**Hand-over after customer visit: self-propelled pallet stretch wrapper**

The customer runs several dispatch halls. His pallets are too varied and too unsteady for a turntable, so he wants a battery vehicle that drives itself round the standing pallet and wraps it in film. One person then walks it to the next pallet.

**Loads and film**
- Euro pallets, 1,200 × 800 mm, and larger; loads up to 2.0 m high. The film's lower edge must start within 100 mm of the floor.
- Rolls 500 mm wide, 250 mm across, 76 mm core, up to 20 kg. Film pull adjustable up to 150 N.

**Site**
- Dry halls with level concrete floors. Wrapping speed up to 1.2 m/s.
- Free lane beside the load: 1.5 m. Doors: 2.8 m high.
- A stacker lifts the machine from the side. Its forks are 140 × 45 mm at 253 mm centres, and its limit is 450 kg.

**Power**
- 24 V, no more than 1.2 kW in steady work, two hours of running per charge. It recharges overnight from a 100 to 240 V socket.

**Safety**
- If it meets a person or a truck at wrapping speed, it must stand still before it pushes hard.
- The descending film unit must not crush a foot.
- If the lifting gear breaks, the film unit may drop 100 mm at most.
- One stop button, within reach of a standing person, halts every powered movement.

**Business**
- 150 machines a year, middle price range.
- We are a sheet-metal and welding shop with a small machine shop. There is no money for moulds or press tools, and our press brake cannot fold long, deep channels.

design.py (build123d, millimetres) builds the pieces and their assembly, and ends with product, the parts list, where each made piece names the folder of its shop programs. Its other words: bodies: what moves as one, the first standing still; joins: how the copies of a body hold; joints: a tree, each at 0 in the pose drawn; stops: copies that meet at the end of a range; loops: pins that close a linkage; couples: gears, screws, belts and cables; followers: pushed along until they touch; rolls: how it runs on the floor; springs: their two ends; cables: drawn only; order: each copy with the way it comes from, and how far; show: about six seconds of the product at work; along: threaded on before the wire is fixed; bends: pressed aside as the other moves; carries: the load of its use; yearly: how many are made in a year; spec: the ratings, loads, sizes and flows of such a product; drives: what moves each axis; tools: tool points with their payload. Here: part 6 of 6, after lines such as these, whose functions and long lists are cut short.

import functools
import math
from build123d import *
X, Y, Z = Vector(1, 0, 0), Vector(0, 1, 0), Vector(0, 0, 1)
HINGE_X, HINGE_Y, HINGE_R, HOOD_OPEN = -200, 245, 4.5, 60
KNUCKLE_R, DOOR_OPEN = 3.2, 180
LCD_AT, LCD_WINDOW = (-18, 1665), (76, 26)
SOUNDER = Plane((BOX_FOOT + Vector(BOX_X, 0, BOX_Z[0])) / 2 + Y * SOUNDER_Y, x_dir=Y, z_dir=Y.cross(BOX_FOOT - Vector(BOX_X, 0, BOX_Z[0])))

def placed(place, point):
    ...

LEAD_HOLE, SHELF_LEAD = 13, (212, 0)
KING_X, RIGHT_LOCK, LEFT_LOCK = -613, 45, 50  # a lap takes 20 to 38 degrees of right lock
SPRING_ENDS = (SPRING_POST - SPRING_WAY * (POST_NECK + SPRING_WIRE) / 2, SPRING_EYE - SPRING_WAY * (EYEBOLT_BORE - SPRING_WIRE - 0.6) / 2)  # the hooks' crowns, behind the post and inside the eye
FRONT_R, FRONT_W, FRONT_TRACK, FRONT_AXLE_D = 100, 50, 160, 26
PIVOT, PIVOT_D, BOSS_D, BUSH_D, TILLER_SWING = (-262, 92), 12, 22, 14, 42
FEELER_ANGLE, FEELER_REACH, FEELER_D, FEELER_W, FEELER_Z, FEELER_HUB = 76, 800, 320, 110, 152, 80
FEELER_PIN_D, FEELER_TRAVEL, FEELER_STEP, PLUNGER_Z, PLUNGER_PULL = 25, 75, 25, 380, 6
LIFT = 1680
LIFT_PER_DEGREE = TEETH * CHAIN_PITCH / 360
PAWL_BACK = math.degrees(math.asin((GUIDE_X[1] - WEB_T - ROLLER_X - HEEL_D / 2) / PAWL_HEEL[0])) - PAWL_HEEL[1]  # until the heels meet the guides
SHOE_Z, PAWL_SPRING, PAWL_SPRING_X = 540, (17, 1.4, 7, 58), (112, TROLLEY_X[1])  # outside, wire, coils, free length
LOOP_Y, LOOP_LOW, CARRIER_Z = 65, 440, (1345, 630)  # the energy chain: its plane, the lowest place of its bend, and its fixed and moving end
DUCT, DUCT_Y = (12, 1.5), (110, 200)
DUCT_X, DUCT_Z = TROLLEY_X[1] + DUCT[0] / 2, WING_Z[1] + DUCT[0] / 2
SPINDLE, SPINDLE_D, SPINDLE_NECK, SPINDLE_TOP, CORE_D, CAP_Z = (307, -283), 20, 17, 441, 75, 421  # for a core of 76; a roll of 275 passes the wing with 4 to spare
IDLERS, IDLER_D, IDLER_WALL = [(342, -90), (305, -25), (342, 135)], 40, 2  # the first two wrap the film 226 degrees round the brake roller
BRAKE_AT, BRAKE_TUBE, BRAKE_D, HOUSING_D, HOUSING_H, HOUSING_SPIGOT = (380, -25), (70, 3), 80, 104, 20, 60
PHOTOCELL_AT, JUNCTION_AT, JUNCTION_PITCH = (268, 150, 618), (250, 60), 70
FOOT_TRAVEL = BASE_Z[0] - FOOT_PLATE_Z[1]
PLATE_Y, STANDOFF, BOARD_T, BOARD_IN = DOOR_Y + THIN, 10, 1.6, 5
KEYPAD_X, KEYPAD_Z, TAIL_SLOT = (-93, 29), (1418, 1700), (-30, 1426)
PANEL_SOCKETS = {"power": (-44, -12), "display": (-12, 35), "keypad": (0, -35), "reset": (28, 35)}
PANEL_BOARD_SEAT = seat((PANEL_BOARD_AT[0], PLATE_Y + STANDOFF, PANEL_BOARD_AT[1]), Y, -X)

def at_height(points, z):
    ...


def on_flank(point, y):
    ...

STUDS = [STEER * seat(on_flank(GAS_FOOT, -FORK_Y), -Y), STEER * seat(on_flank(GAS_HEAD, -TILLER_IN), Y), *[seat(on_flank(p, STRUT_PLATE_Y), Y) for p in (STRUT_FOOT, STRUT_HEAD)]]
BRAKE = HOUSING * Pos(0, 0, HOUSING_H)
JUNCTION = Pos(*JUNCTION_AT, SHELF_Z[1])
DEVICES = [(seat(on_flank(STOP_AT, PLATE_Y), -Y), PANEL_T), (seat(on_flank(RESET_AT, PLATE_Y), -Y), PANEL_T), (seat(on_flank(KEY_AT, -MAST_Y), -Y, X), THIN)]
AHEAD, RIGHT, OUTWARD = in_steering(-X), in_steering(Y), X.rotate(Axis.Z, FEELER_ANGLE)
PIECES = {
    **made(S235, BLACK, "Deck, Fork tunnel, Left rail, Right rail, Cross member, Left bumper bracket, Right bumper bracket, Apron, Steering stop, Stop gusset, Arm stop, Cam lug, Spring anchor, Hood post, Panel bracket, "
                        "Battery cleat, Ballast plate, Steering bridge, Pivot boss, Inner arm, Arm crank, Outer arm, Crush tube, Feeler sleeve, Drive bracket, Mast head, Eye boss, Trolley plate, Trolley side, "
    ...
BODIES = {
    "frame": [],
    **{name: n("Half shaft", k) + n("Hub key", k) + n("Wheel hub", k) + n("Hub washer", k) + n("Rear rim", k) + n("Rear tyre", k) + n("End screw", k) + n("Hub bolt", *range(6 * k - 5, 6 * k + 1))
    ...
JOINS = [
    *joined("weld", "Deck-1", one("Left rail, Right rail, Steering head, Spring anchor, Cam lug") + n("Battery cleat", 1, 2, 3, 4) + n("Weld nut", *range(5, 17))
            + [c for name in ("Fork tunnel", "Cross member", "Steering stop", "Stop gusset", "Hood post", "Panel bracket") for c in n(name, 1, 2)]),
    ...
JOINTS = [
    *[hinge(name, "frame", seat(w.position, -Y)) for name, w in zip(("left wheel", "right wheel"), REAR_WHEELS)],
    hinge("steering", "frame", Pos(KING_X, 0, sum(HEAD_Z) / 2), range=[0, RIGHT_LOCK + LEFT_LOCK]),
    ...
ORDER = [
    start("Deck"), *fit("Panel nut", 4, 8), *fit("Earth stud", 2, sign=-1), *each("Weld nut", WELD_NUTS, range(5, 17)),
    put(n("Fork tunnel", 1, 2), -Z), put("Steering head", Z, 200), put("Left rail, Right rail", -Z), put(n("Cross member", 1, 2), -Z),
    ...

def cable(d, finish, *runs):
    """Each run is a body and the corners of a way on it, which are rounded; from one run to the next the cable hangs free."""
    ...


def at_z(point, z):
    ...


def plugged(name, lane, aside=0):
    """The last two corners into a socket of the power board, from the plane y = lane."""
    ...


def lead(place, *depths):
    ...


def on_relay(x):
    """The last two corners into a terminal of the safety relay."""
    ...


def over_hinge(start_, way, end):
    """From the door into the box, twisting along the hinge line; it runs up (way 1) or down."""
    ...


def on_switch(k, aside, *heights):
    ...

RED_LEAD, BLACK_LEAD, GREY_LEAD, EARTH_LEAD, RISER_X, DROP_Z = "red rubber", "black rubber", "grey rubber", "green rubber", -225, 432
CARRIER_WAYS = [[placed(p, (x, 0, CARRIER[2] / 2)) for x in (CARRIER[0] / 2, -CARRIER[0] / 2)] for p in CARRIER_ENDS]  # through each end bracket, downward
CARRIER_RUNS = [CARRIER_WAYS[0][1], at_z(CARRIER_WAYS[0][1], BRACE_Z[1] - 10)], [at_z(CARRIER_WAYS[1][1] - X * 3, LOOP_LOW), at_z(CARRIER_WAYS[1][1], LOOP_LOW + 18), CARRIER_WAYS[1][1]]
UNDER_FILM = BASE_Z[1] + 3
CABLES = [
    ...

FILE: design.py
    cable(8, BLACK_LEAD, ("frame", *plugged("carriage", -112)[::-1], (-10, -112, 1330), (-50, 20, 1330), (-50, LOOP_Y, 1420), at_z(CARRIER_WAYS[0][0], 1420), CARRIER_RUNS[0][1]),
          ("lift", *CARRIER_RUNS[1][:2], *at_height([tuple(CARRIER_WAYS[1][0])[:2], (DUCT_X, DUCT_Y[0] - 15), (DUCT_X, DUCT_Y[1] + 35), (JUNCTION_AT[0], DUCT_Y[1] + 35), JUNCTION_AT], DUCT_Z), placed(JUNCTION, (0, 0, 42)))),
    cable(15, "black plastic", ("frame", *CARRIER_RUNS[0]), ("lift", *CARRIER_RUNS[1])),  # the energy chain, drawn as a round sleeve
    cable(4, GREY_LEAD, ("lift", *[placed(BRAKE, (x, 0, 24)) for x in (-46, -70)], placed(JUNCTION, (50, -12, 32)), placed(JUNCTION, (30, -12, 32)))),
    cable(4, GREY_LEAD, ("lift", Vector(PHOTOCELL_AT) - Y * 30, (PHOTOCELL_AT[0], JUNCTION_AT[1] + 23, PHOTOCELL_AT[2]))),
    cable(4, GREY_LEAD, ("lift", *on_switch(0, -2.5, 0, 50), (*SHELF_LEAD, 240), (*SHELF_LEAD, 612), placed(JUNCTION, (-20, -42, 28)), placed(JUNCTION, (-20, -23, 28)))),
    cable(4, GREY_LEAD, ("lift", *on_switch(1, 0, 0, 25), *on_switch(1, -30, 25), *[at_z(p, UNDER_FILM) for p in (*on_switch(1, -30, 0), *on_switch(1, -128, 0), *on_switch(0, 30, 0))], *on_switch(0, 30, 25), *on_switch(0, 2.5, 25, 0))),
    cable(4, GREY_LEAD, ("frame", *lead(SOUNDER.location, -18, -45), (-160, -125, 1400), *plugged("sounder", -125))),
    cable(5, GREY_LEAD, ("frame", *lead(DEVICES[2][0], -40, -66), *plugged("key", -110))),
    over_hinge(lead(DEVICES[0][0], -40, -58), 1, on_relay(-35)),
    over_hinge(lead(DEVICES[1][0] * Pos(0, 6, 0), -40, -64), 1, on_relay(-20)),
    cable(6, GREY_LEAD, ("frame", *on_relay(15)[::-1], *plugged("safety", -104))),
    over_hinge([placed(PANEL_BOARD_SEAT, (*PANEL_SOCKETS["power"], z)) for z in (BOARD_T, 32)], -1, plugged("panel", -104)),

    *[cable(1.6, finish, ("door", *[p + X * dx for p in lead(DEVICES[1][0], -40, -50) + [placed(PANEL_BOARD_SEAT, (*PANEL_SOCKETS["reset"], z)) for z in (50 - STANDOFF, BOARD_T)]]))
      for dx, finish in ((-1.25, RED_LEAD), (1.25, BLACK_LEAD))],
    cable(1.2, GREY_LEAD, ("door", *[on_flank((LCD_AT[0], LCD_AT[1] - 25), PLATE_Y + STANDOFF + z) for z in (9, 20)], *[placed(PANEL_BOARD_SEAT, (*PANEL_SOCKETS["display"], z)) for z in (20, BOARD_T)])),
    cable(0.5, GREY_LEAD, ("door", *[on_flank(TAIL_SLOT, PLATE_Y + z) for z in (0, STANDOFF + 18)], *[placed(PANEL_BOARD_SEAT, (*PANEL_SOCKETS["keypad"], z)) for z in (18, BOARD_T)])),
]


def wrapping(way, height):
    """The machine has run so far along the load, with the carriage at that height; wheels and film rollers have rolled off the same length."""
    sizes = {"left front wheel": 2 * FRONT_R, "right front wheel": 2 * FRONT_R, "feeler wheel": -FEELER_D, "brake roller": BRAKE_D, **{f"idler {k}": -IDLER_D for k in (1, 2, 3)}, "roll hub": 250, "roll cap": 250}
    return {"roll": way, "lift": height, **{name: round(math.degrees(2 * way / d)) for name, d in sizes.items()}}


product = {
    "name": "Self-propelled pallet stretch wrapper",
    "yearly": 150,
    "pieces": PIECES,
    "bodies": BODIES,
    "joins": JOINS,
    "joints": JOINTS,
    "stops": [{"joint": joint, "at": at, "between": between_} for joint, at, between_ in (
        ("steering", 0, ["Steering lever-1", "Rubber buffer-1"]), ("steering", 0, ["Inner arm-1", "Arm buffer-1"]), ("steering", RIGHT_LOCK + LEFT_LOCK, ["Steering lever-1", "Rubber buffer-2"]),
        ("tiller", 0, ["Tiller back-1", "Tiller buffer-1"]), ("tiller", TILLER_SWING, ["Tiller cheek-1", "Stop bar-1"]),
        ("feeler height", -FEELER_TRAVEL, ["Feeler knob-1", "Feeler sleeve-1"]), ("feeler height", FEELER_TRAVEL, ["Feeler pin-1", "Feeler sleeve-1"]),
        ("hood", 0, ["Hood-1", "Rubber buffer-3"]), ("hood", HOOD_OPEN, ["Strut rod-1", "Strut tube-1"]),
        ("door", 0, ["Door gasket-1", "Mast shell-1"]), ("door", DOOR_OPEN, ["Door hinge screw-1", "Door hinge screw-5"]),
        ("lift", 0, ["Trolley side-1", "Rubber buffer-5"]), ("lift", LIFT, ["Trolley side-1", "Rubber buffer-7"]),
        ("pawls", 0, ["Pawl shoe-1", "Lift chain-1"]), ("pawls", PAWL_BACK, ["Pawl-1", "Mast guide-1"]),
        ("foot plate", 0, ["Hanger screw-1", "Carriage base-1"]), ("foot plate", FOOT_TRAVEL, ["Foot plate-1", "Carriage base-1"]))],
    "loops": [{"between": ["tiller spring rod", "tiller"], "at": list(STUDS[1].position), "axis": list(RIGHT)},
              {"between": ["strut rod", "hood"], "at": list(STUDS[3].position), "axis": list(Y)}],
    "couples": [{"follows": "drive sprocket", "drive": "lift", "ratio": 1 / LIFT_PER_DEGREE, "between": ["Drive sprocket-1", "Chain link-1"], "belt": "Lift chain-1"},
                {"follows": "top sprocket", "drive": "drive sprocket", "between": ["Top sprocket-1", "Drive sprocket-1"], "belt": "Lift chain-1"}],
    "followers": [{"joint": f"foot switch {k}", "between": [f"Foot switch pin-{k}", "Foot plate-1"], "toward": -1} for k in (1, 2)],
    "bends": [["Slot brush-1", "Trolley plate-1"], ["Slot brush-2", "Trolley plate-1"], ["Slot brush-2", "Cable duct-1"]],
    "springs": [{"copy": "Steering spring-1", "from": ["steering", list(SPRING_ENDS[0])], "to": ["frame", list(SPRING_ENDS[1])]},
                {"copy": "Pawl spring-1", "from": ["pawls", [PAWL_SPRING_X[0], 0, SHOE_Z]], "to": ["lift", [PAWL_SPRING_X[1], 0, SHOE_Z]]}],
    # one traction motor drives both wheels through its differential, and stands here once for each; the lift's "brake" is its self-locking worm
    "drives": [*[{"joint": name, "by": ["Traction motor-1", f"Half shaft-{k}"], "rated": 22, "peak": 40, "speed": 487, "brake": True} for k, name in enumerate(("left wheel", "right wheel"), 1)],
               {"joint": "lift", "by": ["Lift gearbox-1", "Lift shaft-1"], "rated": 900, "peak": 1350, "speed": 83, "brake": True}],
    "tools": [{"on": "Roll hub-1", "at": [*SPINDLE, 300], "payload_kg": 20}],
    "rolls": {"along": [-1, 0, 0], "wheels": [["left wheel", "Rear tyre-1"], ["right wheel", "Rear tyre-2"]]},
    "cables": CABLES,
    "order": ORDER,
    "show": [{"move": {"tiller": TILLER_SWING, "steering": RIGHT_LOCK}, "seconds": 0.8}, {"move": {"tiller": 0}, "light": True, "seconds": 0.6},
             {"move": wrapping(1000, LIFT), "seconds": 2.2, "steady": True}, {"move": wrapping(2000, 0), "seconds": 2.2, "steady": True}, {"move": {"steering": 0}, "seconds": 0.6}],
    "carries": [{"on": ["Roll hub-1"], "newtons": 200}],
    "spec": {"size": [None, 1343, 2505], "grams": 405000, "volts": 24, "watts": 1200},
}
